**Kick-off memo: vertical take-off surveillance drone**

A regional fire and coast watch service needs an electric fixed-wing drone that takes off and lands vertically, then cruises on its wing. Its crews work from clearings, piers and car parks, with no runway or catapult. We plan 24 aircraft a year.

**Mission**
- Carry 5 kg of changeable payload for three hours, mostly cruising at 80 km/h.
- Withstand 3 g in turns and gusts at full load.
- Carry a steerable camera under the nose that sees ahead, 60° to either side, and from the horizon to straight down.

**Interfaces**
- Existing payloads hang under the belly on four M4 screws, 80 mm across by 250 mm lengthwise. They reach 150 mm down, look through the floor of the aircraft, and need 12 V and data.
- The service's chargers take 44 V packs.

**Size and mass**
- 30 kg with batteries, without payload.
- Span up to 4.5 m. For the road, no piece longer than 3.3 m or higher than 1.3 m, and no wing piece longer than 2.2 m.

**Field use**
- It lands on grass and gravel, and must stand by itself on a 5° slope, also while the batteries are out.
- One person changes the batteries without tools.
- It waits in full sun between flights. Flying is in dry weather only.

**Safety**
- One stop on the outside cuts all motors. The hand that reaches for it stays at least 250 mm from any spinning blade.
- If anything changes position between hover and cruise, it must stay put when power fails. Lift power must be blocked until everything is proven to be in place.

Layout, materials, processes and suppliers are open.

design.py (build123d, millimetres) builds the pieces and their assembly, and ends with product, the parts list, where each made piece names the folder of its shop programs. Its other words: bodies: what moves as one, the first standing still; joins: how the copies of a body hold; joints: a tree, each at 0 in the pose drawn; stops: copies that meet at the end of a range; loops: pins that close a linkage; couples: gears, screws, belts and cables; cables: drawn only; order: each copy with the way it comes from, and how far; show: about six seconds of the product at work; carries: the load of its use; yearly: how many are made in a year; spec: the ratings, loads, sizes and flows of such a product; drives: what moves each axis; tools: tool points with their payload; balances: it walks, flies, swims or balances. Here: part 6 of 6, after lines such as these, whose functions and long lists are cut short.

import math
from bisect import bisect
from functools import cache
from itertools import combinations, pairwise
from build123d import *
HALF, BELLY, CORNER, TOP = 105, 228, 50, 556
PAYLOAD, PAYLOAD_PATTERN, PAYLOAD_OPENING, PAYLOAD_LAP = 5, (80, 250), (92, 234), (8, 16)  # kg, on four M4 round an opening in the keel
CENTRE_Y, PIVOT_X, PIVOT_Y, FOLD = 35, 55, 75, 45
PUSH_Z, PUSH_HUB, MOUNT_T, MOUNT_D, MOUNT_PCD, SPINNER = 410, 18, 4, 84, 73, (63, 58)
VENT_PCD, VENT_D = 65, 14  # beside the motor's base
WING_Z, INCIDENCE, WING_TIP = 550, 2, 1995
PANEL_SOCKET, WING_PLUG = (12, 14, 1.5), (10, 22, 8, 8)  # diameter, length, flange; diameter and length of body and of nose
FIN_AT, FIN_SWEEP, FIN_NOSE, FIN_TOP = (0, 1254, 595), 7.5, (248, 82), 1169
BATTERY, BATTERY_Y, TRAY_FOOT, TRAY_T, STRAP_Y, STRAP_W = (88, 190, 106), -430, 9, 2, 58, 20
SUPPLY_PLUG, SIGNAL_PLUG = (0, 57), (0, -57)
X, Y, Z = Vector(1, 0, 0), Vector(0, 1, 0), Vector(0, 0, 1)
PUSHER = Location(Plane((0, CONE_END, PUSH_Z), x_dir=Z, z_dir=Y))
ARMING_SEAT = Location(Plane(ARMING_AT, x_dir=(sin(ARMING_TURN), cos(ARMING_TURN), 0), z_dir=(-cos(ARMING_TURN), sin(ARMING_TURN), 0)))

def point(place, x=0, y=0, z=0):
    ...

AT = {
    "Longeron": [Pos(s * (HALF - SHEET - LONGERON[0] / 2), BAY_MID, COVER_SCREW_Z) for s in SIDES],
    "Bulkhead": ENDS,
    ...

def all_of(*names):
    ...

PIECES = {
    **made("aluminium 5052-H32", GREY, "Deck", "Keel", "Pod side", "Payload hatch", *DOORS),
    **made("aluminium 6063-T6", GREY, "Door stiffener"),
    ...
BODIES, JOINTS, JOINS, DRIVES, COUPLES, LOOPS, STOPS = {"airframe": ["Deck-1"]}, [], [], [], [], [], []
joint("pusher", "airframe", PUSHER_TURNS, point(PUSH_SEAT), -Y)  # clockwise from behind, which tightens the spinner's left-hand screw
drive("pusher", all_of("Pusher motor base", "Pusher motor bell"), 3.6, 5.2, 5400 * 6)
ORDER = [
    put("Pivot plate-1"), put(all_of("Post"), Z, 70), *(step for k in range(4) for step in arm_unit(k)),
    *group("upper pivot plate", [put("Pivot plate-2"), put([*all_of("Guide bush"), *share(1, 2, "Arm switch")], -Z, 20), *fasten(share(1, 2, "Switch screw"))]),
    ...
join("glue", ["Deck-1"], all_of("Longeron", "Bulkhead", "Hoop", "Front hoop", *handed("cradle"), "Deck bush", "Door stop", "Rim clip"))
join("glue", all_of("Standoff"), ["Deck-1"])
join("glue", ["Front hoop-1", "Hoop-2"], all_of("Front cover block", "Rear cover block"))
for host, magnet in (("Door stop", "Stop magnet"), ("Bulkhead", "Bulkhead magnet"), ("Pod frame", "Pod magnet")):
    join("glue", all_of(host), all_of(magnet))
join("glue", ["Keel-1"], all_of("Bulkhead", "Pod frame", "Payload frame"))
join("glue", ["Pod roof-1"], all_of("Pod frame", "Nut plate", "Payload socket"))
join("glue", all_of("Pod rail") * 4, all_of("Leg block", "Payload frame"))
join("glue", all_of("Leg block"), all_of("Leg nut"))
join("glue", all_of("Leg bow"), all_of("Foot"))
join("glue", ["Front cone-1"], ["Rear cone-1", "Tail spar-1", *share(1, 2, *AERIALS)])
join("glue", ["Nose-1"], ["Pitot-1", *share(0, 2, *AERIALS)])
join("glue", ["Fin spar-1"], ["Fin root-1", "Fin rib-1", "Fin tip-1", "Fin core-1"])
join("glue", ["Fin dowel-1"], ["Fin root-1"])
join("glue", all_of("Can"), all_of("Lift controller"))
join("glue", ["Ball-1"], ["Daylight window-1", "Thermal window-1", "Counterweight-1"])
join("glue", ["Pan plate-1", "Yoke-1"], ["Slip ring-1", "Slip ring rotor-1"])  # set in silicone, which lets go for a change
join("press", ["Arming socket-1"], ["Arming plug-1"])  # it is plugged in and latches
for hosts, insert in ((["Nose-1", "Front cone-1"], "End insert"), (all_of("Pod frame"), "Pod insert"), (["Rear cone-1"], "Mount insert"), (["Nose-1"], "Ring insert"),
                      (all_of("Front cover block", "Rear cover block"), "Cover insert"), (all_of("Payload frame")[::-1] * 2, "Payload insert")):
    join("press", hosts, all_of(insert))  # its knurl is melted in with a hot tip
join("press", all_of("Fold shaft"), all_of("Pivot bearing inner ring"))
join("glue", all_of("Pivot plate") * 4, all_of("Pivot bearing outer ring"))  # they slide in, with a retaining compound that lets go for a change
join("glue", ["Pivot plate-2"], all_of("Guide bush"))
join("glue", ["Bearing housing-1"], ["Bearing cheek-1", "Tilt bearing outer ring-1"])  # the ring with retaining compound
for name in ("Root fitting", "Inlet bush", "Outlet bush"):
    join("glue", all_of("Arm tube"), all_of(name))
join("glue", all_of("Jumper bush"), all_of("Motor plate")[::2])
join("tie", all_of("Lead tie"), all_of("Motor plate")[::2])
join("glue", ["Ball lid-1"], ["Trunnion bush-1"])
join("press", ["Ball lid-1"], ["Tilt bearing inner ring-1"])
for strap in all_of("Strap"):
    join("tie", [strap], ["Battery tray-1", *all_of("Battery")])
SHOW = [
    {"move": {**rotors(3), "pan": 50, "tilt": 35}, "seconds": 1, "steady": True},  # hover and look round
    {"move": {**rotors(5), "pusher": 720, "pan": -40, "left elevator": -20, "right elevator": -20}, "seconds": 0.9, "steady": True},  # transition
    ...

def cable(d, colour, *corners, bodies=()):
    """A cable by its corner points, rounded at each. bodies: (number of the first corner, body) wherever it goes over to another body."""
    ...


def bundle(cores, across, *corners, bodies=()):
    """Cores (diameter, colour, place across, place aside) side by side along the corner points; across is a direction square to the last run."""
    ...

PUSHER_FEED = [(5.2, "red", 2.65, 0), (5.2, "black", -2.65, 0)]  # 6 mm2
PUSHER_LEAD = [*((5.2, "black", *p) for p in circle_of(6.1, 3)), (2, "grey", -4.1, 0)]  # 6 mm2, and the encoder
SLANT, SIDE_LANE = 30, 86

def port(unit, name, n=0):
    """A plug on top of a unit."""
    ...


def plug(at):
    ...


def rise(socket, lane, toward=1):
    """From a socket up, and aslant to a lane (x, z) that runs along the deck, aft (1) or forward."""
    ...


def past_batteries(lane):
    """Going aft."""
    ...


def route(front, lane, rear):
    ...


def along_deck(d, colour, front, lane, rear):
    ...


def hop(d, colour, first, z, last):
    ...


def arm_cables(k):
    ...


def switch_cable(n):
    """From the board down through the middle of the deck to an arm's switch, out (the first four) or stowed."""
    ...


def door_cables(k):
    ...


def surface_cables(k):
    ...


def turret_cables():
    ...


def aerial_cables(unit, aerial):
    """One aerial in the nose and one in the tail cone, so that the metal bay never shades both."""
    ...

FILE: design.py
# Rails and leads:
#   44 V from two 12S packs in parallel (16 mm2 each), 150 A in the hover and 330 A at most, through the power unit, which fuses each branch.
#     The arming plug closes the pilot loop of its main switch; pulling the plug, outside on the left of the nose, cuts all nine motors.
#     Each arm has two cores (38 A in the hover, 82 A for seconds) and the command bus to its upper controller, and a jumper to the lower one.
#       Their single-pole plugs pass the grommets one by one; two ties hold them to the edge of the motor plates, between the two bells.
#     A flat lead, given by its thickness, runs from each controller to its motor (three cores) and shaft encoder.
#     The pusher controller (30 A in cruise, 56 A rated, 82 A at most) has two cores of its own, and three to its motor, with the encoder's lead.
#   8 V 15 A from the flight regulator, which feeds nothing but what flies the aircraft: five control servos (2.5 A, each fused at 4 A).
#   5 V 5 A from the flight regulator: autopilot, and from it radio, satellite receiver and airspeed sensor.
#   8 V 40 A from the regulator: four fold servos (5 A) and four door servos (4 A), each fused at 7.5 A, and the interlock board,
#     which feeds the four lock actuators (0.6 A) and reads their end switches, the eight arm switches and the four door switches.
#   12 V 8 A from the regulator: turret controller (pan motor; tilt motor, their encoders and the camera through the slip ring) with video link, 3 A, and the payload's socket, 5 A.
#   Servos and payload take their commands from the autopilot's bus, which runs in the leads to the regulators.
#   The board tells the autopilot when the lift motors may run (all arms out and locked, all doors open) and when the doors may shut (all arms stowed and locked),
#     and it enables the fold servos' outputs only while all doors are open. A switch that is dead or unplugged reads as not there.
#   Each lead ends in a keyed plug. A wing's plug meets its socket as the wing slides home; nose and tail unplug at the units.
#   The lacing, and the in-line plug in each tail root, are left out
CABLES = [
    *(cable(8, ("red", "black")[n % 2], (at[0], BATTERY_Y + BATTERY[1] / 2, 470), (*at[:2], 470), at) for n in range(4) for at in [port("Power unit", "packs", n)]),
    cable(3, "red", point(ARMING_SEAT, z=18), point(ARMING_SEAT, z=30), (60, -860, 440), (SIDE_LANE, -780, 440), *past_batteries((SIDE_LANE, 440)), *rise(port("Power unit", "arming"), (SIDE_LANE, 440), -1)[::-1]),
    *(lead for k in range(4) for lead in (*arm_cables(k), *door_cables(k))),
    *(switch_cable(n) for n in range(8)),
    *(lead for k in range(5) for lead in surface_cables(k)),
    *turret_cables(),
    *aerial_cables("Video link", "Video aerial"),
    *aerial_cables("Radio", "Radio aerial"),
    *bundle(PUSHER_FEED, X, *route(port("Power unit", "pusher"), (58, 504), port("Pusher controller", "feed"))),
    *bundle(PUSHER_LEAD, Z, *rise(port("Pusher controller", "motor"), (0, 456)), (0, 960, 456), (0, 1100, 425), point(PUSHER, VENT_PCD / 2, 0, -120), point(PUSHER, VENT_PCD / 2, 0, MOUNT_T + 0.5)),
    hop(5, "red", port("Power unit", "regulator"), 450, port("Regulator", "feed")),
    along_deck(4, "red", port("Power unit", "flight regulator"), (-12, 490), port("Flight regulator", "feed")),
    hop(3, "red", port("Flight regulator", "autopilot"), 458, port("Autopilot", "feed")),
    along_deck(4, "red", port("Regulator", "board"), (-30, 452), plug(SUPPLY_PLUG)),
    along_deck(4, "red", port("Regulator", "payload"), (14, 446), tuple(point(AT["Payload socket"][0], z=PANEL_SOCKET[2] - PANEL_SOCKET[1]))),
    along_deck(3, "red", port("Turret controller", "feed"), (SIDE_LANE, 458), port("Regulator", "turret")),
    hop(3, "grey", port("Autopilot", "board"), 458, plug(SIGNAL_PLUG)),
    along_deck(3, "grey", port("Power unit", "autopilot"), (9, 464), port("Autopilot", "power unit")),
    along_deck(3, "grey", port("Autopilot", "satellite"), (-46, 457), port("Satellite receiver", "autopilot")),
    along_deck(3, "grey", port("Autopilot", "pusher"), (48, 457), port("Pusher controller", "autopilot")),
    along_deck(3, "grey", port("Airspeed sensor", "autopilot"), (-SIDE_LANE, 498), port("Autopilot", "airspeed")),
    along_deck(3, "grey", port("Radio", "autopilot"), (-SIDE_LANE, 504), port("Autopilot", "radio")),
    along_deck(3, "grey", port("Turret controller", "autopilot"), (SIDE_LANE, 498), port("Autopilot", "turret")),
    hop(3, "black", port("Turret controller", "video"), 438, port("Video link", "camera")),
]

product = {
    "name": "Electric VTOL surveillance aircraft with stowing lift rotors",
    "yearly": 24,
    "pieces": PIECES,
    "bodies": BODIES,
    "joins": JOINS,
    "joints": JOINTS,
    "stops": STOPS,
    "couples": COUPLES,
    "loops": LOOPS,
    "drives": DRIVES,
    "tools": [{"on": "Payload frame-1", "at": [0, CENTRE_Y, BELLY], "payload_kg": PAYLOAD}],  # it hangs on both frames
    "carries": [{"on": all_of("Payload frame"), "newtons": 10 * PAYLOAD}],
    "balances": True,
    "cables": CABLES,
    "order": ORDER,
    "show": SHOW,
    "spec": {"grams": 30000, "size": [2 * WING_TIP, None, FIN_TOP], "volts": 44},
}
